Visit note: photomask shop, plate handling

The customer moves photomask blanks by hand between boxes, inspection lamps and process tools. Gloved fingers leave marks and chips. They want a hand-held edge pick: a one-hand tool that carries a plate by its edges.

**Plates**
- Mostly SEMI P1 size 6025: 152.0 to 152.4 mm square, 6.35 mm thick, edges bevelled 0.4 mm, 323 g.
- Sometimes 7 inch plates: 177.4 mm square, same thickness and bevels, 440 g. The operator must change over at the bench without tools.
- Nothing may bear on either face. Only the edges and their bevels may be touched.
- Plates rest on supports in their boxes, with 4 mm free above and below them along the edges.

**Handling**
- The plate must stay held if the hand relaxes, in any attitude, against twice its weight.
- Working the tool may take 30 N at most. A clumsy 50 N push, down or forward, must not bend anything.
- The part the gloved hand closes on should be 18 to 22 mm across.
- 180 g at most, empty.

**Surroundings**
- Cleanroom air, ISO class 3. Wiped with isopropanol every shift, washed ultrasonically in deionised water every week.
- Static must drain slowly from the plate to the earthed operator. Surfaces that touch the plate: 1e6 to 1e9 ohms a square.
- Whatever touches the plate will wear. They want to replace it themselves with a screwdriver.

**Business**
- 300 a year.
- Works cost of 140 euros at most, with all tooling written off over the first year's 300.

Processes and suppliers are open.

The designer's answer:

## What the plate and the hand ask for

- The 7 inch plate sets the load: 0.44 kg x 9.81 x 2 = 8.6 N, at a centre 89 mm in from each edge.
- A relaxed hand must not drop it, so a spring holds and the thumb only opens.
- The 50 N push sizes everything between thumb and jaw.

I measure from the plate's near corner: x along the near edge, y along the side edge.

## Holding glass by its bevel rims

Five grooves hold the plate: two rollers on the side edge, a roller at the far corner, and one pad each on the near and far edges. The rollers are fixed and do not turn.

A square slot would press only on the edge. With the plate upright, 18 N of jaw force and friction of 0.15 on two edges give 2 x 0.15 x 18 = 5.4 N, less than 8.6 N. A 36 degree groove wedges on the bevel rims. The rim load is 18 / (sin 18° + 0.15 cos 18°) = 40 N per edge, which gives 12 N. The slanted flanks also stay off both faces.

Pads and corner roller wedge, with their floors 0.6 mm clear of the plate. The side rollers' grooves are 0.1 mm wider on each side, so the plate slides home along their floors.

## Which half moves

| Choice | Taken | Rejected, and why |
|---|---|---|
| Moving half | Jaw rocks, frame is fixed | Frame rocks: 8.6 N x 222 mm from pivot to plate centre = 1,910 N mm, against 1,320 from the springs; it would fall open |
| Main spring | Compression spring in the handle | Extension spring at the nose: see below |
| Thumb to jaw | Stirrup round the handle | Straight M3 stem: it would cut the 3 mm tang in two |
| Plate sizes | Sliding far arm | Two fixed picks: twice the cost for the customer |

The pivot lies diagonally behind the corner, at about (-55, -80). As the jaw closes, its pad therefore moves toward the far edge and also toward the side rollers, and draws the plate against both.

## Where the grip comes from

A 5 mm spring at the nose has room for about seven coils of 0.7 mm wire, or some 3.8 N/mm. The stroke stretches it 7.4 mm and adds 28 N, which is 28 x 85 / 57.5 = 41 N more at the thumb. That breaks the 30 N limit.

The handle has room for an 8 mm spring of 1.6 mm wire at 14.6 N/mm. Wound 42.2 mm long and compressed 10.2 mm, it pushes the jaw's end with 149 N, 8.5 mm under the pivot. A light spring at the nose adds a little and bonds jaw to frame electrically. Together they give about 1,320 N mm; over 73 mm that is 18 N at the jaw, before friction at the pad takes its share. A set screw in the butt trims the grip by 2.5 N a turn.

## Getting the thumb's force round the tang

The frame's tang fills the upper part of the handle's slot, and the jaw's lever runs under it. A stirrup, the cross link, carries the button's press round both. The button sits 57.5 mm ahead of the pivot, so 5 degrees of opening takes 5 mm of thumb travel. The link's top bar then lands on the tang: the open stop. With no plate, the jaw meets the tang under its front pin, 2.5 mm inside the plate's width.

A 50 N forward push on top of the button bends the jaw's 4 x 3 mm tenon: 50 x 38.9 / 8 = 243 MPa. Close behind the link the lever is 4 mm deep too, and sees about 220. The button stud sees most, at its 2.3 mm relief: 50 x 11.5 / 1.195 = 481 MPa. Annealed 304 yields at about 205 MPa, so these pieces are 17-4PH, with a yield of 860 MPa.

## One frame for two plates

The far arm slides in a channel and has notches for 152 and 177.4 mm. A thumbscrew alone would hold it at one point. Threaded through a rocker, its reaction also presses the rocker's heel on the arm, 19 mm away. A barb on the arm meets that heel, so the arm cannot fall out.

At the near roller's screw hole the frame keeps 3.5 mm of width. If it carried the whole load, bending would be 8.6 x 78 / (3.5 x 3² / 6) = 128 MPa. With twist and grip I estimate about 220 MPa, so the frame too is 17-4PH.

## Materials and processes at 300 a year

A handle mould at an assumed 9,000 euros would add 30 euros to each pick in the first year. The cost aim therefore rules out moulds: plastic is cut from bar, and five steel pieces share one 3 mm sheet. In aluminium the handle, roughly 30 cm³, would weigh 80 g against 30 g in PP, and take the pick to about 190 g.

| Piece | Material | Process | What it asks of the shape |
|---|---|---|---|
| Frame, jaw, far arm, rocker, cross link | 17-4PH | Laser; drill, ream or tap holes | One thickness, rounded corners |
| Sleeve | 304 | Laser outline, mill channel | Channel open along one side |
| Button stud | 17-4PH | Turn | Relief behind the thread |
| Handle | PP ESD | Turn, then saw and mill | Slots open to the saw |
| Button | PP ESD | Turn, mill the hollow | Round hollow |
| Rollers, bush | PEEK ESD | Turn; slot the rollers | Groove open to a narrow tool |
| Pads | PEEK ESD | Mill | Straight groove and slot |
| Springs | Hard-drawn 304 wire | Coil | Hooks or closed ends |

Bought: M2 x 10 screws, M2 x 8 thumbscrew, M10 x 10 set screw, dowels and grooved pins.

## Order of assembly

1. Weld sleeve to frame, and link and stud to jaw; passivate.
2. Slide in the arm, pin the rocker, start the thumbscrew.
3. Press the bush into the jaw and pass the link over the tang.
4. Push the handle, nose first, through the link and over tang and lever. The nose is 19 mm across for the link's 20 mm opening.
5. Drive in the three pins; add grip spring and set screw.
6. Screw on rollers, pads and button; hook on the light spring. Turn the set screw until a force gauge at the jaw's pad reads 18 N.

## Check against the brief

| Target | Verdict |
|---|---|
| 6025 plate | Met: 153.2 mm between the lips when open, only 0.8 over the widest plate |
| 7 inch plate, no tools | Met: 25.4 mm needed, 26 available |
| Nothing on the faces | Met once the plate is seated: the flanks bear on the bevel rims, and 0.8 mm further in they stand 0.8 x tan 18° = 0.26 mm off the face |
| 4 mm free in the box | Met if the pick is held within 1 mm of the plate's mid-height: screw heads stand 2.9 mm beyond the plate's face |
| Held with the hand relaxed | The springs keep it closed; how much it then holds is the next line |
| Twice the weight, any attitude | Missed by the 7 inch plate; 6025 to be tested. Estimate for the 6025 is 3.8 times its weight at a friction of 0.25, and 2.9 times at 0.15. The 7 inch plate is heavier and overhangs more. At 14.4 N of grip it would fall short at 0.15: 2.3 x 3.17 = 7.3 N, not 8.6. The 18 N gives 7.3 x 18 / 14.4 = 9.1 N, but that leaves out the plate's centre lying 12.7 mm further out; the grip this needs has to be worked out and tested, and the model has no answer to it yet |
| 30 N to work | To be measured: the stroke adds 210 N mm, so (1,320 + 210) / 57.5 = 27 N fully open, about 28 with friction. A main spring a tenth too stiff would pass 30, so the set screw trims each pick to 18 N of grip |
| 50 N push | Steel holds on paper, at 481 MPa of 860 in the stud; the welds and the button's plastic thread to be tested |
| Grip 18 to 22 mm | Met. At rest it is 20; fully open, the lever stands out below: 21 at the front of the 20 mm length, and 9.5 + 12.1 = 21.6 close behind the cross link. The lever is 4 mm deep there; at 6 mm it would make the grip about 23.5 |
| 180 g | Met: 140 g |
| Cleanroom, washing, static | Materials chosen for it; particles and resistance to be tested |
| Replaceable contacts | Met: one screw each |
| 140 euros | Not costed; served by shared sheet, no moulds and catalogue fasteners. Pieces, welding and assembly have to be priced and added up before release |

Weak spots I accept, save the first:
- A sharp knock can slew the plate in its grooves. This is unsolved: the grip or pad spacing that prevents it has to be worked out, then tried with knocks.
- The pick cannot lift a plate off a flat table.
- The pads gather a plate 1.7 mm high or low, the corner roller only about 0.5.
- Thinner plates need their own rollers and pads.

Another I can't accept, since a falling plate can cut: a 50 N forward push on top of the button works against the springs with 50 x 21.4 = 1,070 N mm about the pivot, and at 14.4 N of grip it would open the jaw. At 18 N the springs give 1,320 and keep it shut, but the 250 left over is 3.4 N of grip, or 7.3 x 3.4 / 14.4 = 1.7 N of hold against the 6025's weight of 3.2, so the plate can still fall. A press down has to open the jaw however low the button sits, so the hazard stays open: the button needs a guard or lock against a stray push, which isn't in the model yet. The instructions to be packed with every pick must also say: thumb off the button while carrying a plate.

design.py (build123d, millimetres) builds the pieces and their assembly, and ends with product, the parts list, where each made piece names the folder of its shop programs. Its other words: bodies: what moves as one, the first standing still; joins: how the copies of a body hold; joints: a tree, each at 0 in the pose drawn; after: joints that move first; holds_by: the pair that keeps a setting, or hand, or load; stops: copies that meet at the end of a range; springs: their two ends; order: each copy with the way it comes from, and how far; show: about six seconds of the product at work; stands: false if it is held, hung or bolted down; comes_out: pulls right out; prop: only held or worked on; carries: the load of its use; yearly: how many are made in a year; spec: the ratings, loads, sizes and flows of such a product.

FILE: design.py
"""Photomask edge pick: a spring-closed hand tool that carries a 6 inch mask blank by its edges."""
from math import cos, dist, radians, sin, sqrt, tan

from build123d import *


# The pick is laid out from the mask's near corner: x along the near edge, y along the spine, z through the mask.
MASK, MASK_T, MASK_BEVEL, MASK_R = 152, 6.35, 0.4, 2  # SEMI P1, size 6025
SHEET = 3  # frame, jaw, arm, rocker and link
SLOT = SHEET + 0.2
BAR_IN, BAR_OUT = 4.5, 10  # the steel's two edges, from the mask's edge
SCREW_D, SCREW_L, SCREW_PITCH, SCREW_HEAD = 2, 10, 0.4, (4, 1.6)  # ISO 7045 M2x10
SCREW_HOLE, SCREW_SEAT, SCREW_OFF = 2.4, 4.4, 7.1  # the last from the mask's edge

# Rollers and pads: a 36 degree groove takes the edge of a SEMI P1 mask, 6.35 thick, at the rims of its bevels
ROLLER_D, GRIP_H, GRIP_EDGE = 13, 11, 0.3
FLANK, FLARE = 18, 1.2  # so far in from the mask's edge the lips flare at 45 degrees, as a lead-in
FLOOR_CLEAR, CORNER_OFF = 0.6, 5  # pads and corner roller wedge the thinnest mask before it meets their floors
SIDE_PLAY = 0.1  # the side rollers' grooves are wider, so that the mask slides home along their floors
NEAR_ROLLER_Y, FAR_ROLLER_Y, CORNER_ROLLER_X = 11, 143.5, 4.5
PAD_X, PAD_BACK, PAD_FRONT, PAD_DEPTH = 22.5, -7.5, 5, 10.5  # its screw, and its ends from there
PAD_LIP, PAD_NIB, NIB_CLEAR, PAD_NOTCH, PAD_NOTCH_R = 3, 1.5, 0.2, 3.4, 1.3
TIP_X = PAD_X + PAD_FRONT - PAD_NIB  # where jaw and arm end inside the pads
UNLOAD = PAD_X + PAD_FRONT + 0.5  # the mask is then clear of the pads

# Handle: u runs along it from the pin in its nose, v across it toward the button
NOSE_PIN, HANDLE_ANGLE = (-10, -20.5), 57
HANDLE_D, HANDLE_L, BUTT_R = 20, 125, 3
NOSE_D, NOSE_U, NOSE_EDGE, NOSE_CUT = 19, 5.5, 0.5, (6, 30)  # the cut: length and angle
BUTT_U = NOSE_U - HANDLE_L
RING_U, RING_PITCH, RING_W, RING_DEPTH = -32, 19, 1.5, 1
RINGS = [RING_U - k * RING_PITCH for k in range(4)]
SLOT_END, SLOT_END_R = (-37, 22), 50  # the slot ends in an arc about this place
WAY_W, WAY_R = SHEET + 0.3, 16  # the cheeks seat on the tang, and the jaw runs free in this wider way
WAY_U, WAY_V, WAY_NOSE_V = (-68, -16), 1.5, -3  # the way's roof, which drops under the nose pin
BOSS_WAY_L, BOSS_WAY_V = 12, -2  # behind the tang the way is open to the top, for the jaw's boss
NOTCH_U, NOTCH_W, NOTCH_V = -17.3, 4.5, 4.2  # the link's top bar sinks into it
TANG_PINS = [(0, 0), (-63, 5)]
PIN_D, PIN_L, PIN_HOLE, KNOCKOUT_D = 3, 14, 2.9, 1.5  # ISO 8740 in the tang, ISO 2338 at the pivot
BUSH_D, BUSH_GRIP, BUSH_BORE, BUSH_LEAD = 5, 0.06, 3.1, 0.2

# Jaw and frame: corners are (u, v, radius)
PIVOT, BOSS_R = (-75, 5.5), 4  # behind the button, so that a press opens the jaw
OPEN, SHUT = 5, -2  # degrees from the grip: 153.2 between the pads' lips, and 2.5 under the mask's width
HEEL_U, JAW_V, CRANK_U, CRANK_X, LUG_W = (-10.5, 1.5), (-17.5, -12.5), (24, 21.5), 18, (5, 2.2)
TAIL = [(-1.5, 13.5, 40), (-10.2, 15.3, 0.5), (-10.2, 18, 0.5), (-11.8, 18, 0.5), (-12.3, 12, 1), (-10.5, 11, 2)]
WAIST_Y, FRAME_END, THROAT_U = -1, 25.5, -8
KNEE_U, LEVER_UNDER, LEVER_OVER = (-21, -35), (-7.3, -6.8), (-3.3, -0.5)  # lever and tang rise behind the link, clear of the fingers
TANG_UNDER, TANG_TOP, TANG_EDGE, RAMP = (-0.5, 1.5), 8.5, 3.5, 4

# Cross link and thumb button
LINK_U, LINK_R, LINK_WALL, LINK_TOP, LINK_BOTTOM, LINK_TIP_R = -17.5, 10, 2.5, 12.3, -18, 6
LINK_LOW, LINK_CORNER, FOOT_W, FOOT_V, STUD_SEAT = -12, 2, 4, -15.5, 0.4  # its opening, and the seats of the jaw's tenon and the stud
STUD_D, STUD_L, STUD_PITCH, STUD_ROOT, STUD_RELIEF = 3, 7.5, 0.5, 2.3, 1  # M3
COLLAR_D, COLLAR_H = 4, 3.5
BUTTON_D, BUTTON_H, BUTTON_RIM, NECK_D, NECK_H = 19, 11.5, 2.2, (5.5, 7.5), 4.5
BUTTON_TAP, BUTTON_DRILL = 8.3, 9.1  # depths
HOLLOW_D, HOLLOW_H = 14.5, 9  # round the neck, for the tip of the frame's tail

# Springs: together they give 18 N at the jaw; the thumb presses with 24 N to start, and 28 N fully open
GRIP_SPRING_D, GRIP_WIRE, GRIP_COILS, GRIP_FREE, GRIP_L, GRIP_V = 8, 1.6, 15, 42.2, 32, -3  # 149 N on the jaw's end, under the pivot
PLUG_D, PLUG_L, PLUG_PITCH, PLUG_TAP, BORE_L = 10, 10, 1.5, 15, 46  # ISO 4026 M10x10 in the butt: a turn is 2.5 N of grip
FRAME_EYE, JAW_EYE, EYE_D, EYE_EDGE = (10.5, 5), (12, -12.5), 1.5, 3.3
SPRING_D, SPRING_WIRE, SPRING_COILS = 5, 0.4, 12  # the light spring at the nose also bonds jaw to frame
HOOK_R = SPRING_D / 2 - SPRING_WIRE  # inside; each hook bears on the two rims of its eye
HOOK_OVER = HOOK_R - sqrt(HOOK_R**2 - (SHEET / 2) ** 2) + (SPRING_WIRE - EYE_D) / 2
SPRING_L = dist(FRAME_EYE, JAW_EYE) + 2 * HOOK_OVER  # both lengths to the middle of the hooks' wire
SPRING_FREE = SPRING_COILS * SPRING_WIRE + 2 * (SPRING_D - SPRING_WIRE)

# Sleeve, sliding arm and its clamp
SLEEVE_T, CHANNEL, SLEEVE_BACK = 6, SHEET + 0.1, 1.5  # the clamp squares the arm on the channel's flat floor
SLEEVE_Y, HEAD_Y, SLEEVE_END, SLEEVE_X, HEAD_X, SLEEVE_BEVEL = 14, 76, 101, -17.5, -22.5, (1, 3)
ARM_W, TAB_W = 5, 9
ARM_IN = -BAR_OUT - SLEEVE_BACK
ARM_OUT = ARM_IN - ARM_W
INDEX_SIZES, INDEX_W, INDEX_DEPTH = (MASK, 177.4), 2.2, 0.5  # notches for the thumbscrew's tip, at 6025 and 7025 masks
BARB_L, BARB_H = 3, 1  # on the arm's end, where it meets the rocker's heel
THUMB_TURNS = 15  # until the thumbscrew is off its thread
SPAN = (SLEEVE_END - FAR_ROLLER_Y + TAB_W / 2, 26)  # plates of 114 to 178; thinner ones need rollers and pads of their own
ROCKER_PIN, ROCKER_PIN_D, ROCKER_PIN_L = (-19.5, 91), 2.5, 6
ROCKER_X, ROCKER_Y, ROCKER_HOLE, CHEEK_HOLE, ROCKER_RELIEF, ROCKER_HEEL = -21, 77, 2.6, 2.485, 0.3, 5
THUMB_Y, THUMB_D, THUMB_L, THUMB_HEAD, THUMB_PITCH, THUMB_PLAIN = 96, 2, 8, (9, 2), 0.4, 1.5  # DIN 653 M2x8

TILT, HEIGHT = 26, 83
HANDLE = Pos(*NOSE_PIN) * Rot(0, 0, HANDLE_ANGLE)
SPRING = HANDLE * Plane(JAW_EYE, (0, 0, 1), Vector(FRAME_EYE) - Vector(JAW_EYE)).offset(-HOOK_OVER).location
GRIP_SPRING = HANDLE * Pos(PIVOT[0], GRIP_V) * Rot(0, -90, 0)
POSE = Pos(0, 0, HEIGHT) * Rot(0, TILT, 0) * Rot(90, 0, 0)


def on_handle(u, v, *radius):
    """A place on the handle, measured from the mask's corner."""
    p = (HANDLE * Pos(u, v)).position
    return (p.X, p.Y, *radius)


def swung(u, v, angle):
    """Where a place on the jaw goes when it opens so far."""
    p = (Pos(*PIVOT) * Rot(0, 0, -angle) * Pos(u - PIVOT[0], v - PIVOT[1])).position
    return p.X, p.Y


def outline(*corners):
    """A face through corners (x, y) or (x, y, radius)."""
    with BuildSketch() as face:
        with BuildLine():
            Polyline([c[:2] for c in corners], close=True)
        make_face()
        for x, y, radius in (c for c in corners if len(c) == 3):
            fillet(face.vertices().sort_by_distance((x, y, 0))[0], radius)
    return face.sketch


def groove_half(over):
    """Half the groove's width, so far in from the mask's edge."""
    return MASK_T / 2 + (over - MASK_BEVEL) * tan(radians(FLANK))


def groove_side(clear, play=0):
    """Floor, flank and flare: (how far in from the mask's edge, half the width)."""
    knee = groove_half(FLARE) + play
    return [(-clear, groove_half(-clear) + play), (FLARE, knee), (PAD_LIP, knee + PAD_LIP - FLARE)]


def groove_section(edge, clear, play=0):
    """The groove, opening toward +x, for a mask whose edge lies at x = edge."""
    side = [(edge + over, half) for over, half in groove_side(clear, play)]
    return outline(*side[::-1], *[(x, -z) for x, z in side])


def make_handle():
    with BuildPart() as handle:
        with BuildSketch():
            add(outline((BUTT_U, 0), (NOSE_U, 0), (NOSE_U, NOSE_D / 2, NOSE_EDGE), (RING_U, NOSE_D / 2),
                        (RING_U, HANDLE_D / 2), (BUTT_U, HANDLE_D / 2, BUTT_R)))
            with Locations([(u, HANDLE_D / 2) for u in RINGS]):
                Rectangle(RING_W, 2 * RING_DEPTH, mode=Mode.SUBTRACT)
        revolve(axis=Axis.X)
        with BuildSketch():
            with Locations(SLOT_END):
                Circle(SLOT_END_R)
                Rectangle(HANDLE_L, 2 * SLOT_END_R, align=(Align.MIN, Align.CENTER))
        extrude(amount=SHEET / 2, both=True, mode=Mode.SUBTRACT)
        with BuildSketch():
            with Locations((sum(WAY_U) / 2, WAY_V - WAY_R)):
                SlotCenterToCenter(WAY_U[1] - WAY_U[0], 2 * WAY_R)
            with Locations((WAY_U[1], WAY_NOSE_V)):
                Rectangle(HANDLE_L, HANDLE_D, align=(Align.MIN, Align.MAX))
            with Locations((WAY_U[0], BOSS_WAY_V)):
                Rectangle(BOSS_WAY_L, HANDLE_D, align=(Align.MAX, Align.MIN))
        extrude(amount=WAY_W / 2, both=True, mode=Mode.SUBTRACT)
        with BuildSketch():
            with Locations((NOSE_U - NOSE_CUT[0], NOSE_D / 2)):
                Rectangle(NOSE_D, NOSE_D, -NOSE_CUT[1], align=Align.MIN)
            with Locations((NOTCH_U, NOTCH_V)):
                Rectangle(NOTCH_W, NOSE_D, align=(Align.CENTER, Align.MIN))
            with Locations(PIVOT, TANG_PINS[1]):
                Circle(PIN_HOLE / 2)
            Circle(KNOCKOUT_D / 2)
        extrude(amount=HANDLE_D, both=True, mode=Mode.SUBTRACT)
        with BuildSketch(Plane.XY.offset(PIN_L / 2)):  # from the back
            Circle(PIN_HOLE / 2)
        extrude(amount=-HANDLE_D, mode=Mode.SUBTRACT)
        with Locations(Plane((BUTT_U, GRIP_V, 0), z_dir=(-1, 0, 0))):
            CounterBoreHole((PLUG_D - PLUG_PITCH) / 2, PLUG_D / 2, PLUG_TAP, BORE_L)
    return handle.part


def make_jaw():
    """A long lever on the pivot pin: the grip spring bears on its end, and its tenon stands in the cross link."""
    (low, high), (end, axle) = JAW_V, PIVOT
    eye, lug_top, (root, tip) = JAW_EYE[0], JAW_EYE[1] + EYE_EDGE, (w / 2 for w in LUG_W)
    back, front, stop = LINK_U - FOOT_W / 2, LINK_U + FOOT_W / 2, swung(0, -TANG_EDGE, -SHUT)[1]
    shank = [(CRANK_U[1], high, 6), (eye + root, high, 0.5), (eye + tip, lug_top, 1), (eye - tip, lug_top, 1), (eye - root, high, 0.5),
             (HEEL_U[1], high, 3), (HEEL_U[1], stop, 0.5), (HEEL_U[0] + RAMP, stop, 2), (HEEL_U[0], LEVER_OVER[0], 2),
             *zip(KNEE_U, LEVER_OVER), (end + BOSS_R, LEVER_OVER[1], 3), (end + BOSS_R, axle), (end, axle), (end, LEVER_UNDER[1]),
             (KNEE_U[1], LEVER_UNDER[1]), (back, LEVER_UNDER[0], 1), (back, FOOT_V), (front, FOOT_V), (front, LEVER_UNDER[0], 1),
             (HEEL_U[0], LEVER_UNDER[0], 2), (HEEL_U[0], low, 3), (CRANK_U[0], low, 5)]
    with BuildPart() as jaw:
        with BuildSketch():
            add(outline(*[on_handle(*c) for c in shank], (TIP_X, -BAR_OUT, 2), (TIP_X, -BAR_IN, 1), (CRANK_X, -BAR_IN, 3)))
            with Locations(on_handle(*PIVOT)):
                Circle(BOSS_R)
                Circle(BUSH_D / 2, mode=Mode.SUBTRACT)
            with Locations(on_handle(*JAW_EYE)):
                Circle(EYE_D / 2, mode=Mode.SUBTRACT)
            with Locations((PAD_X, -SCREW_OFF)):
                Circle(SCREW_D / 2, mode=Mode.SUBTRACT)
        extrude(amount=SHEET / 2, both=True)
    return jaw.part


def make_frame():
    """Its tang is pinned in the handle and is both stops: the link lands in its dip, and the jaw under its front pin."""
    dip = [(*swung(LINK_U + side * SHEET, LINK_TOP - LINK_WALL, OPEN), 2) for side in (1, -1)]
    end, chin = TANG_PINS[1][0] - TANG_EDGE, FRAME_EYE[1] - EYE_EDGE
    corners = [*TAIL, (THROAT_U, TAIL[-1][1], 1), (THROAT_U, TANG_TOP, 1), (dip[0][0] + RAMP, TANG_TOP, 2), *dip,
               (dip[1][0] - RAMP, TANG_TOP, 2), (end, TANG_TOP, 2), (end, TANG_UNDER[1], 2), *zip(KNEE_U[::-1], TANG_UNDER[::-1]),
               (-TANG_EDGE - RAMP, TANG_UNDER[0], 2), (-TANG_EDGE, -TANG_EDGE, 2), (TANG_EDGE, -TANG_EDGE, TANG_EDGE),
               (TANG_EDGE, chin, 1), (FRAME_EYE[0] + LUG_W[0] / 2, chin, 1)]
    with BuildPart() as frame:
        with BuildSketch():
            add(outline((-BAR_IN, 0), (-BAR_IN, FRAME_END, 4.5), (-BAR_OUT, FRAME_END), (-BAR_OUT, WAIST_Y, 8),
                        *[on_handle(*c) for c in corners]))
            with Locations([on_handle(*pin) for pin in TANG_PINS]):
                Circle(PIN_D / 2, mode=Mode.SUBTRACT)
            with Locations(on_handle(*FRAME_EYE)):
                Circle(EYE_D / 2, mode=Mode.SUBTRACT)
            with Locations((-SCREW_OFF, NEAR_ROLLER_Y)):
                Circle(SCREW_D / 2, mode=Mode.SUBTRACT)
        extrude(amount=SHEET / 2, both=True)
    return frame.part


def make_cross_link():
    """A stirrup that takes the thumb's press round handle and tang, straight down to the jaw."""
    outer, bar = LINK_R + LINK_WALL, LINK_TOP - LINK_WALL
    point, shoulder = LINK_BOTTOM - LINK_TIP_R * (sqrt(2) - 1), LINK_CORNER + LINK_WALL
    middle = LINK_LOW + LINK_R
    with BuildPart() as link:
        with BuildSketch():
            add(outline((LINK_TOP, -outer, shoulder), (LINK_TOP, outer, shoulder), (point + outer, outer, outer),
                        (point, 0, LINK_TIP_R), (point + outer, -outer, outer)))
            add(outline((bar, -LINK_R, LINK_CORNER), (bar, LINK_R, LINK_CORNER), (middle, LINK_R), (middle, -LINK_R)), mode=Mode.SUBTRACT)
            with Locations((middle, 0)):
                Circle(LINK_R, mode=Mode.SUBTRACT)
                Rectangle(middle - FOOT_V, SLOT, align=(Align.MAX, Align.CENTER), mode=Mode.SUBTRACT)
            with Locations((LINK_TOP, 0)):
                Rectangle(2 * STUD_SEAT, COLLAR_D + SLOT - SHEET, mode=Mode.SUBTRACT)
        extrude(amount=SHEET / 2, both=True)
    return link.part


def make_button_stud():
    with BuildPart() as stud:
        with BuildSketch():
            Circle(COLLAR_D / 2)
        extrude(amount=-COLLAR_H)
        with BuildSketch():
            Circle(STUD_D / 2)
        extrude(amount=STUD_L)
        chamfer(stud.edges().sort_by(Axis.Z)[-1], (STUD_D - STUD_ROOT) / 2)
        with BuildSketch():
            Circle(STUD_D / 2)
            Circle(STUD_ROOT / 2, mode=Mode.SUBTRACT)
        extrude(amount=STUD_RELIEF, mode=Mode.SUBTRACT)
    return stud.part


def button_section():
    return outline((0, 0), (NECK_D[0] / 2, 0), (NECK_D[1] / 2, NECK_H, 1.5), (BUTTON_D / 2, BUTTON_H - 2 * BUTTON_RIM, BUTTON_RIM),
                   (BUTTON_D / 2, BUTTON_H, BUTTON_RIM), (0, BUTTON_H))


def make_button():
    with BuildPart() as button:
        with BuildSketch(Plane.XZ):
            add(button_section())
        revolve(axis=Axis.Z)
        with BuildSketch():
            Circle(HOLLOW_D / 2)
            Circle(NECK_D[1] / 2, mode=Mode.SUBTRACT)
        extrude(amount=HOLLOW_H, mode=Mode.SUBTRACT)
        Cylinder(STUD_D / 2, 2 * BUTTON_TAP, mode=Mode.SUBTRACT)
        Cylinder((STUD_D - STUD_PITCH) / 2, 2 * BUTTON_DRILL, mode=Mode.SUBTRACT)
    return button.part


def make_bush():
    with BuildPart() as bush:
        Cylinder((BUSH_D + BUSH_GRIP) / 2, SHEET)
        chamfer(bush.edges().sort_by(Axis.Z)[-1], BUSH_LEAD)
        Hole(BUSH_BORE / 2)
    return bush.part


def sleeve_outline():
    return outline((-BAR_OUT, SLEEVE_Y), (-BAR_OUT, SLEEVE_END - SLEEVE_BEVEL[1]), (-BAR_OUT - SLEEVE_BEVEL[0], SLEEVE_END),
                   (HEAD_X, SLEEVE_END, 1.5), (HEAD_X, HEAD_Y, 1), (SLEEVE_X, HEAD_Y, 2), (SLEEVE_X, SLEEVE_Y, 4.5))


def make_sleeve():
    with BuildPart() as sleeve:
        with BuildSketch():
            add(sleeve_outline())
            with Locations(ROCKER_PIN):
                Circle(CHEEK_HOLE / 2, mode=Mode.SUBTRACT)
        extrude(amount=SLEEVE_T / 2, both=True)
        with Locations((ARM_IN, SLEEVE_Y)):
            Box(-HEAD_X, SLEEVE_END, CHANNEL, align=(Align.MAX, Align.MIN, Align.CENTER), mode=Mode.SUBTRACT)
    return sleeve.part


def make_far_arm():
    inner, outer = MASK + BAR_IN, MASK + BAR_OUT
    low, high = FAR_ROLLER_Y - TAB_W / 2, FAR_ROLLER_Y + TAB_W / 2
    barb = ROCKER_Y - SPAN[1]
    with BuildPart() as arm:
        with BuildSketch():
            add(outline((ARM_OUT, barb), (ARM_OUT - BARB_H, barb), (ARM_OUT - BARB_H, barb - BARB_L, 1), (ARM_IN, barb - BARB_L, 1),
                        (ARM_IN, low), (-BAR_IN, low, 1), (-BAR_IN, high, 1), (ARM_IN, high, 1),
                        (ARM_IN, inner, 1.5), (TIP_X, inner, 1), (TIP_X, outer, 2), (ARM_OUT, outer, 7.5)))
            with Locations([(ARM_OUT + INDEX_DEPTH / 2, THUMB_Y + MASK - size) for size in INDEX_SIZES]):
                Trapezoid(INDEX_W + 2 * INDEX_DEPTH, INDEX_DEPTH, 45, rotation=-90, mode=Mode.SUBTRACT)
            with Locations((-SCREW_OFF, FAR_ROLLER_Y), (CORNER_ROLLER_X, MASK + SCREW_OFF), (PAD_X, MASK + SCREW_OFF)):
                Circle(SCREW_D / 2, mode=Mode.SUBTRACT)
        extrude(amount=SHEET / 2, both=True)
    return arm.part


def make_rocker():
    """The thumbscrew's nut: its reaction presses the heel on the arm as well."""
    back, heel = ARM_OUT - ROCKER_RELIEF, ROCKER_Y + ROCKER_HEEL
    with BuildPart() as rocker:
        with BuildSketch():
            add(outline((ARM_OUT, ROCKER_Y), (ARM_OUT, heel), (back, heel + 1), (back, SLEEVE_END, 0.5), (ROCKER_X, SLEEVE_END, 2),
                        (ROCKER_X, THUMB_Y - THUMB_D, 1), (HEAD_X, ROCKER_PIN[1] + 1, 2), (ROCKER_X, ROCKER_Y, 1)))
            with Locations(ROCKER_PIN):
                Circle(ROCKER_HOLE / 2, mode=Mode.SUBTRACT)
        extrude(amount=SHEET / 2, both=True)
        with Locations(Plane.YZ * Pos(THUMB_Y, 0, ARM_OUT)):
            Hole(THUMB_D / 2)
    return rocker.part


def cut_mounting(edge):
    """Slot and screw hole of a roller or pad; the slot's floor bears on the steel and keeps it from turning."""
    with BuildPart() as room:
        with Locations((edge - BAR_IN, 0, -SHEET / 2)):
            Box(ROLLER_D, 2 * ROLLER_D, SLOT, align=(Align.MAX, Align.CENTER, Align.MIN))
        with Locations((edge - SCREW_OFF, 0, -GRIP_H / 2)):
            Cylinder(SCREW_HOLE / 2, 2 * GRIP_H)
            Cylinder(SCREW_SEAT / 2, 2 * (GRIP_H - SCREW_L))
    return room.part


def grooved_roller(edge, clear, play):
    with BuildPart() as roller:
        Cylinder(ROLLER_D / 2, GRIP_H)
        chamfer(roller.edges().filter_by(GeomType.CIRCLE), GRIP_EDGE)
        with BuildSketch(Plane.XZ):
            add(groove_section(edge, clear, play))
        revolve(axis=Axis.Z, mode=Mode.SUBTRACT)
        add(cut_mounting(edge), mode=Mode.SUBTRACT)
    return roller.part


def make_roller():
    return grooved_roller(BAR_IN, 0, SIDE_PLAY)


def make_corner_roller():
    return grooved_roller(CORNER_OFF, FLOOR_CLEAR, 0)


def pad_outline():
    """The mask lies at x > 0; the lips slant away as a lead-in."""
    nib = PAD_FRONT - PAD_NIB
    return outline((-PAD_DEPTH, PAD_BACK, 8), (PAD_LIP + 0.5, PAD_BACK, 1), (-PAD_NOTCH, nib, PAD_NOTCH_R),
                   (-NIB_CLEAR, nib, 0.5), (-NIB_CLEAR, PAD_FRONT, 0.5), (-PAD_DEPTH, PAD_FRONT, 2.5))


def make_pad():
    with BuildPart() as pad:
        extrude(pad_outline(), GRIP_H / 2, both=True)
        with BuildSketch(Plane.XZ):
            add(groove_section(0, FLOOR_CLEAR))
        extrude(amount=PAD_BACK, both=True, mode=Mode.SUBTRACT)
        add(cut_mounting(0), mode=Mode.SUBTRACT)
    return pad.part


def make_spring():
    loop, hook = HOOK_R + SPRING_WIRE / 2, 2 * HOOK_R + SPRING_WIRE / 2
    with BuildPart() as spring:
        with BuildSketch(Plane.XY.offset(hook)):
            Circle(SPRING_D / 2)
            Circle(HOOK_R, mode=Mode.SUBTRACT)
        extrude(amount=SPRING_L - 2 * hook)
        with BuildSketch(Plane.XZ):
            with Locations((0, SPRING_L / 2)):
                SlotCenterToCenter(SPRING_L - 2 * loop, SPRING_D, rotation=90)
                SlotCenterToCenter(SPRING_L - 2 * loop, 2 * HOOK_R, rotation=90, mode=Mode.SUBTRACT)
        extrude(amount=SPRING_WIRE / 2, both=True)
    return spring.part


def make_grip_spring():
    with BuildPart() as spring:
        with BuildSketch():
            Circle(GRIP_SPRING_D / 2)
            Circle(GRIP_SPRING_D / 2 - GRIP_WIRE, mode=Mode.SUBTRACT)
        extrude(amount=GRIP_L)
    return spring.part


def make_mask_blank():
    with BuildPart() as mask:
        with BuildSketch():
            RectangleRounded(MASK, MASK, MASK_R)
        extrude(amount=MASK_T / 2, both=True)
        chamfer(mask.edges().filter_by(Axis.Z, reverse=True), MASK_BEVEL)
    return mask.part


def make_screw(d, length, head_d, head_h):
    with BuildPart() as screw:
        with BuildSketch():
            Circle(head_d / 2)
        extrude(amount=head_h)
        fillet(screw.edges().sort_by(Axis.Z)[-1], 0.6 * head_h)
        with BuildSketch():
            Circle(d / 2)
        extrude(amount=-length)
    return screw.part


def make_pin(d, length):
    with BuildPart() as pin:
        with BuildSketch():
            Circle(d / 2)
        extrude(amount=length)
    return pin.part


def at(x, y, z=0):
    return list((POSE * Pos(x, y, z)).position)


def way(x, y, z=0):
    return list(Vector(at(x, y, z)) - POSE.position)


if __name__ == "__main__":
    handle = POSE * HANDLE
    button = handle * Pos(LINK_U, LINK_TOP - STUD_SEAT + COLLAR_H) * Rot(-90, 0, 0)
    pins = handle * Pos(Z=-PIN_L / 2)
    rollers = [POSE * Pos(-BAR_IN, NEAR_ROLLER_Y), POSE * Pos(-BAR_IN, FAR_ROLLER_Y)]
    corner = POSE * Pos(CORNER_ROLLER_X, MASK + CORNER_OFF) * Rot(0, 0, -90)
    pads = [POSE * Pos(PAD_X, MASK) * Rot(0, 0, -90), POSE * Pos(PAD_X, 0) * Rot(180, 0, -90)]
    seats = [p * Pos(edge - SCREW_OFF, 0, GRIP_H / 2 - SCREW_L) * Rot(180, 0, 0)
             for places, edge in ((rollers, BAR_IN), ([corner], CORNER_OFF), (pads, 0)) for p in places]
    roller, pad, screw, pin = make_roller(), make_pad(), make_screw(SCREW_D, SCREW_L, *SCREW_HEAD), make_pin(PIN_D, PIN_L)
    assembly = Compound(children=[
        handle * make_handle(),  # Handle-1
        POSE * make_jaw(),  # Jaw-1
        *[pins * Pos(*place) * pin for place in TANG_PINS],  # Tang pin
        pins * Pos(*PIVOT) * pin,  # Pivot pin-1
        handle * Pos(*PIVOT) * make_bush(),  # Bush-1
        POSE * make_frame(),  # Frame-1
        handle * Plane.YZ.offset(LINK_U).location * make_cross_link(),  # Cross link-1
        button * make_button_stud(),  # Button stud-1
        button * make_button(),  # Button-1
        POSE * SPRING * make_spring(),  # Spring-1
        POSE * GRIP_SPRING * make_grip_spring(),  # Grip spring-1
        POSE * GRIP_SPRING * Pos(Z=GRIP_L + PLUG_L) * make_pin(PLUG_D, -PLUG_L),  # Spring plug-1
        POSE * make_sleeve(),  # Sleeve-1
        POSE * make_rocker(),  # Rocker-1
        POSE * Pos(*ROCKER_PIN, -ROCKER_PIN_L / 2) * make_pin(ROCKER_PIN_D, ROCKER_PIN_L),  # Rocker pin-1
        POSE * Pos(ARM_OUT + INDEX_DEPTH - THUMB_L, THUMB_Y) * Rot(0, -90, 0) * make_screw(THUMB_D, THUMB_L, *THUMB_HEAD),  # Thumbscrew-1
        POSE * make_far_arm(),  # Far arm-1
        *[place * roller for place in rollers],  # Roller
        corner * make_corner_roller(),  # Corner roller-1
        *[place * pad for place in pads],  # Pad
        *[place * screw for place in seats],  # Screw
        POSE * Pos(MASK / 2, MASK / 2) * make_mask_blank(),  # Mask blank-1
    ])

ALONG = way(cos(radians(HANDLE_ANGLE)), sin(radians(HANDLE_ANGLE)))
ACROSS = way(-sin(radians(HANDLE_ANGLE)), cos(radians(HANDLE_ANGLE)))
FRONT, BACK = way(0, 0, 1), way(0, 0, -1)
STEEL = {"material": "stainless steel 304", "finish": "stainless steel"}
HARD = {"material": "stainless steel 17-4PH", "finish": "stainless steel"}  # bought aged, condition H1075
PEEK = {"material": "PEEK ESD", "finish": "black plastic"}
PP = {"material": "PP ESD", "finish": "black plastic"}

product = {
    "name": "Photomask edge pick with a 6025 mask blank",
    "yearly": 300,
    "pieces": {
        "Handle": {"folder": "handle", **PP,
                   "threads": [{"male": False, "d": PLUG_D, "pitch": PLUG_PITCH, "from": [BUTT_U, GRIP_V, 0], "to": [BUTT_U + PLUG_TAP, GRIP_V, 0]}]},
        "Jaw": {"folder": "jaw", **HARD},
        "Frame": {"folder": "frame", **HARD},
        "Cross link": {"folder": "cross_link", **HARD},
        "Button stud": {"folder": "button_stud", **HARD,
                        "threads": [{"male": True, "d": STUD_D, "pitch": STUD_PITCH, "from": [0, 0, STUD_RELIEF], "to": [0, 0, STUD_L]}]},
        "Button": {"folder": "button", **PP,
                   "threads": [{"male": False, "d": STUD_D, "pitch": STUD_PITCH, "from": [0, 0, 0], "to": [0, 0, BUTTON_TAP]}]},
        "Bush": {"folder": "bush", **PEEK},
        "Spring": {"folder": "spring", **STEEL},
        "Grip spring": {"folder": "grip_spring", **STEEL},
        "Sleeve": {"folder": "sleeve", **STEEL},
        "Rocker": {"folder": "rocker", **HARD},
        "Far arm": {"folder": "far_arm", **HARD},
        "Roller": {"folder": "roller", **PEEK},
        "Corner roller": {"folder": "corner_roller", **PEEK},
        "Pad": {"folder": "pad", **PEEK},
        "Mask blank": {"bought": "6025 photomask blank 152 x 152 x 6.35", "grams": 323, "material": "quartz glass",
                       "finish": "#1f376b paint", "prop": True},
        "Screw": {"bought": "ISO7045 M2x10", **STEEL},
        "Spring plug": {"bought": "ISO4026 M10x10", **STEEL},
        "Pivot pin": {"bought": "ISO2338 3x14", **STEEL},
        "Tang pin": {"bought": "grooved pin ISO 8740 3x14", **STEEL, "grams": 0.8},
        "Rocker pin": {"bought": "ISO2338 2.5x6", **STEEL},
        "Thumbscrew": {"bought": "knurled thumbscrew DIN 653 M2x8", **STEEL, "grams": 1.2,
                       "threads": [{"male": True, "d": THUMB_D, "pitch": THUMB_PITCH, "from": [0, 0, -THUMB_PLAIN], "to": [0, 0, -THUMB_L]}]},
    },
    "bodies": {
        "frame": ["Handle-1", "Frame-1", "Tang pin-1", "Tang pin-2", "Pivot pin-1", "Spring plug-1",
                  "Sleeve-1", "Rocker-1", "Rocker pin-1", "Roller-1", "Screw-1"],
        "jaw": ["Jaw-1", "Bush-1", "Cross link-1", "Button stud-1", "Button-1", "Pad-2", "Screw-5"],
        "arm": ["Far arm-1", "Roller-2", "Corner roller-1", "Pad-1", "Screw-2", "Screw-3", "Screw-4"],
        "thumbscrew": ["Thumbscrew-1"],
        "mask": ["Mask blank-1"],
    },
    "joins": [
        ["Sleeve-1", "Frame-1", "weld"], ["Cross link-1", "Jaw-1", "weld"], ["Button stud-1", "Cross link-1", "weld"],  # laser welds, with filler
        ["Bush-1", "Jaw-1", "press"], ["Rocker pin-1", "Sleeve-1", "press"], ["Pivot pin-1", "Handle-1", "press"],
        *[[pin, seat, "press"] for pin in ("Tang pin-1", "Tang pin-2") for seat in ("Handle-1", "Frame-1")],
    ],
    "joints": [
        # The jaw opens at any time; only its last 2 degrees of closing need the mask away
        {"name": "open", "type": "hinge", "on": "frame", "moves": "jaw", "at": at(*on_handle(*PIVOT)), "axis": BACK, "range": [SHUT, OPEN],
         "after": {"unload": UNLOAD}},
        {"name": "slacken", "type": "screw", "on": "frame", "moves": "thumbscrew", "at": at(ARM_OUT, THUMB_Y), "axis": way(-1, 0),
         "pitch": THUMB_PITCH, "range": [0, 360 * THUMB_TURNS], "comes_out": True},
        # The arm slides once the screw's tip is out of its notch; between the notches the tip clamps the plain edge
        {"name": "span", "type": "slide", "on": "frame", "moves": "arm", "at": at(ARM_IN, THUMB_Y), "axis": way(0, 1), "range": SPAN,
         "after": {"unload": UNLOAD, "slacken": 360 * INDEX_DEPTH / THUMB_PITCH}, "holds_by": ["Thumbscrew-1", "Far arm-1"]},
        # In use the mask rests in its box, and the opened pick is drawn off it
        {"name": "unload", "type": "slide", "on": "frame", "moves": "mask", "at": at(MASK / 2, MASK / 2), "axis": way(1, 0),
         "range": [0, UNLOAD], "after": {"open": OPEN}, "comes_out": True, "holds_by": ["Pad-2", "Mask blank-1"]},
    ],
    "stops": [
        {"joint": "open", "at": OPEN, "between": ["Cross link-1", "Frame-1"]},
        {"joint": "open", "at": SHUT, "between": ["Jaw-1", "Frame-1"]},
        {"joint": "slacken", "at": 0, "between": ["Thumbscrew-1", "Far arm-1"]},
        {"joint": "span", "at": SPAN[0], "between": ["Far arm-1", "Sleeve-1"]},
        {"joint": "span", "at": SPAN[1], "between": ["Far arm-1", "Rocker-1"]},
    ],
    "springs": [{"copy": copy, "from": ["jaw", at(*place.position)], "to": ["frame", at(*(place * Pos(Z=length)).position)]}
                for copy, place, length in (("Spring-1", SPRING, SPRING_L), ("Grip spring-1", GRIP_SPRING, GRIP_L))],
    "order": [
        {"group": "lever", "steps": [
            {"put": ["Jaw-1"]},
            {"put": ["Cross link-1"], "path": [[far * a for a in axis] for far, axis in ((-4, ACROSS), (-10, ALONG), (4, ACROSS), (-60, ALONG))]},
            {"put": ["Button stud-1"], "from": ACROSS, "travel": 15},
            {"put": ["Bush-1"], "from": BACK, "travel": 15}]},
        {"put": ["Frame-1"]},
        {"put": ["Sleeve-1"], "from": way(-1, 0), "travel": 20},
        {"put": ["Far arm-1"], "from": way(0, 1), "travel": 60},
        {"put": ["Rocker-1"], "from": way(-1, 0), "travel": 15},
        {"put": ["Rocker pin-1"], "from": FRONT, "travel": 15},
        {"put": ["Thumbscrew-1"], "from": way(-1, 0), "travel": 15},
        {"put": ["@lever"], "path": [[SLOT * a for a in FRONT], [-55 * a for a in ALONG], [30 * a for a in FRONT]]},  # its link over the tang
        {"put": ["Handle-1"], "from": [-a for a in ALONG], "travel": 100},
        {"put": ["Pivot pin-1", "Tang pin-1", "Tang pin-2"], "from": BACK, "travel": 25},
        {"put": ["Grip spring-1"], "from": [-a for a in ALONG], "travel": 50},
        {"put": ["Spring plug-1"], "from": [-a for a in ALONG], "travel": 20},
        {"put": ["Roller-1", "Roller-2"], "path": [way(8, 0), way(0, 0, 20)]},
        {"put": ["Corner roller-1"], "from": way(1, 0), "travel": 35},
        {"put": ["Pad-1"], "from": way(0, -1), "travel": 20},
        {"put": ["Pad-2"], "from": way(0, 1), "travel": 20},
        {"put": ["Screw-1", "Screw-2", "Screw-3", "Screw-4"], "from": BACK, "travel": 20},
        {"put": ["Screw-5"], "from": FRONT, "travel": 20},
        {"put": ["Button-1"], "from": ACROSS, "travel": 15},
        {"put": ["Spring-1"], "from": FRONT, "travel": 20},  # hooked through one eye, then stretched to the other
        {"put": ["Mask blank-1"], "from": way(1, 0), "travel": 50},  # with the jaw held open
    ],
    "show": [
        {"move": {"open": OPEN}, "seconds": 0.7}, {"move": {"unload": UNLOAD}, "seconds": 0.8}, {"move": {"open": SHUT}, "seconds": 0.5},
        {"move": {"slacken": 720}, "seconds": 0.4}, {"move": {"span": SPAN[0]}, "seconds": 0.8}, {"move": {"span": 0}, "seconds": 0.8},
        {"move": {"slacken": 0}, "seconds": 0.4},
        {"move": {"open": OPEN}, "seconds": 0.6}, {"move": {"unload": 0}, "seconds": 0.8}, {"move": {"open": 0}, "seconds": 0.6},
    ],
    "carries": [{"on": ["Mask blank-1"], "newtons": 6.4}],  # twice the blank's weight
    "stands": False,
    "spec": {
        "mates": [["Mask blank-1", "mask 152", at(MASK / 2, MASK / 2, MASK_T / 2), FRONT],
                  *[[copy, "edge groove for a 6025 plate"] for copy in ("Roller-1", "Roller-2", "Corner roller-1", "Pad-1", "Pad-2")]],
        "loads": [{"on": "Pad-2", "newtons": 20, "way": way(0, -1)}, {"on": "Pad-1", "newtons": 20, "way": way(0, 1)},
                  {"on": "Button-1", "newtons": 50, "way": ALONG}, {"on": "Button-1", "newtons": 50, "way": [-a for a in ACROSS]}],
        "grams": 140,  # empty; 180 at most
        "range_c": [18, 25],
    },
}
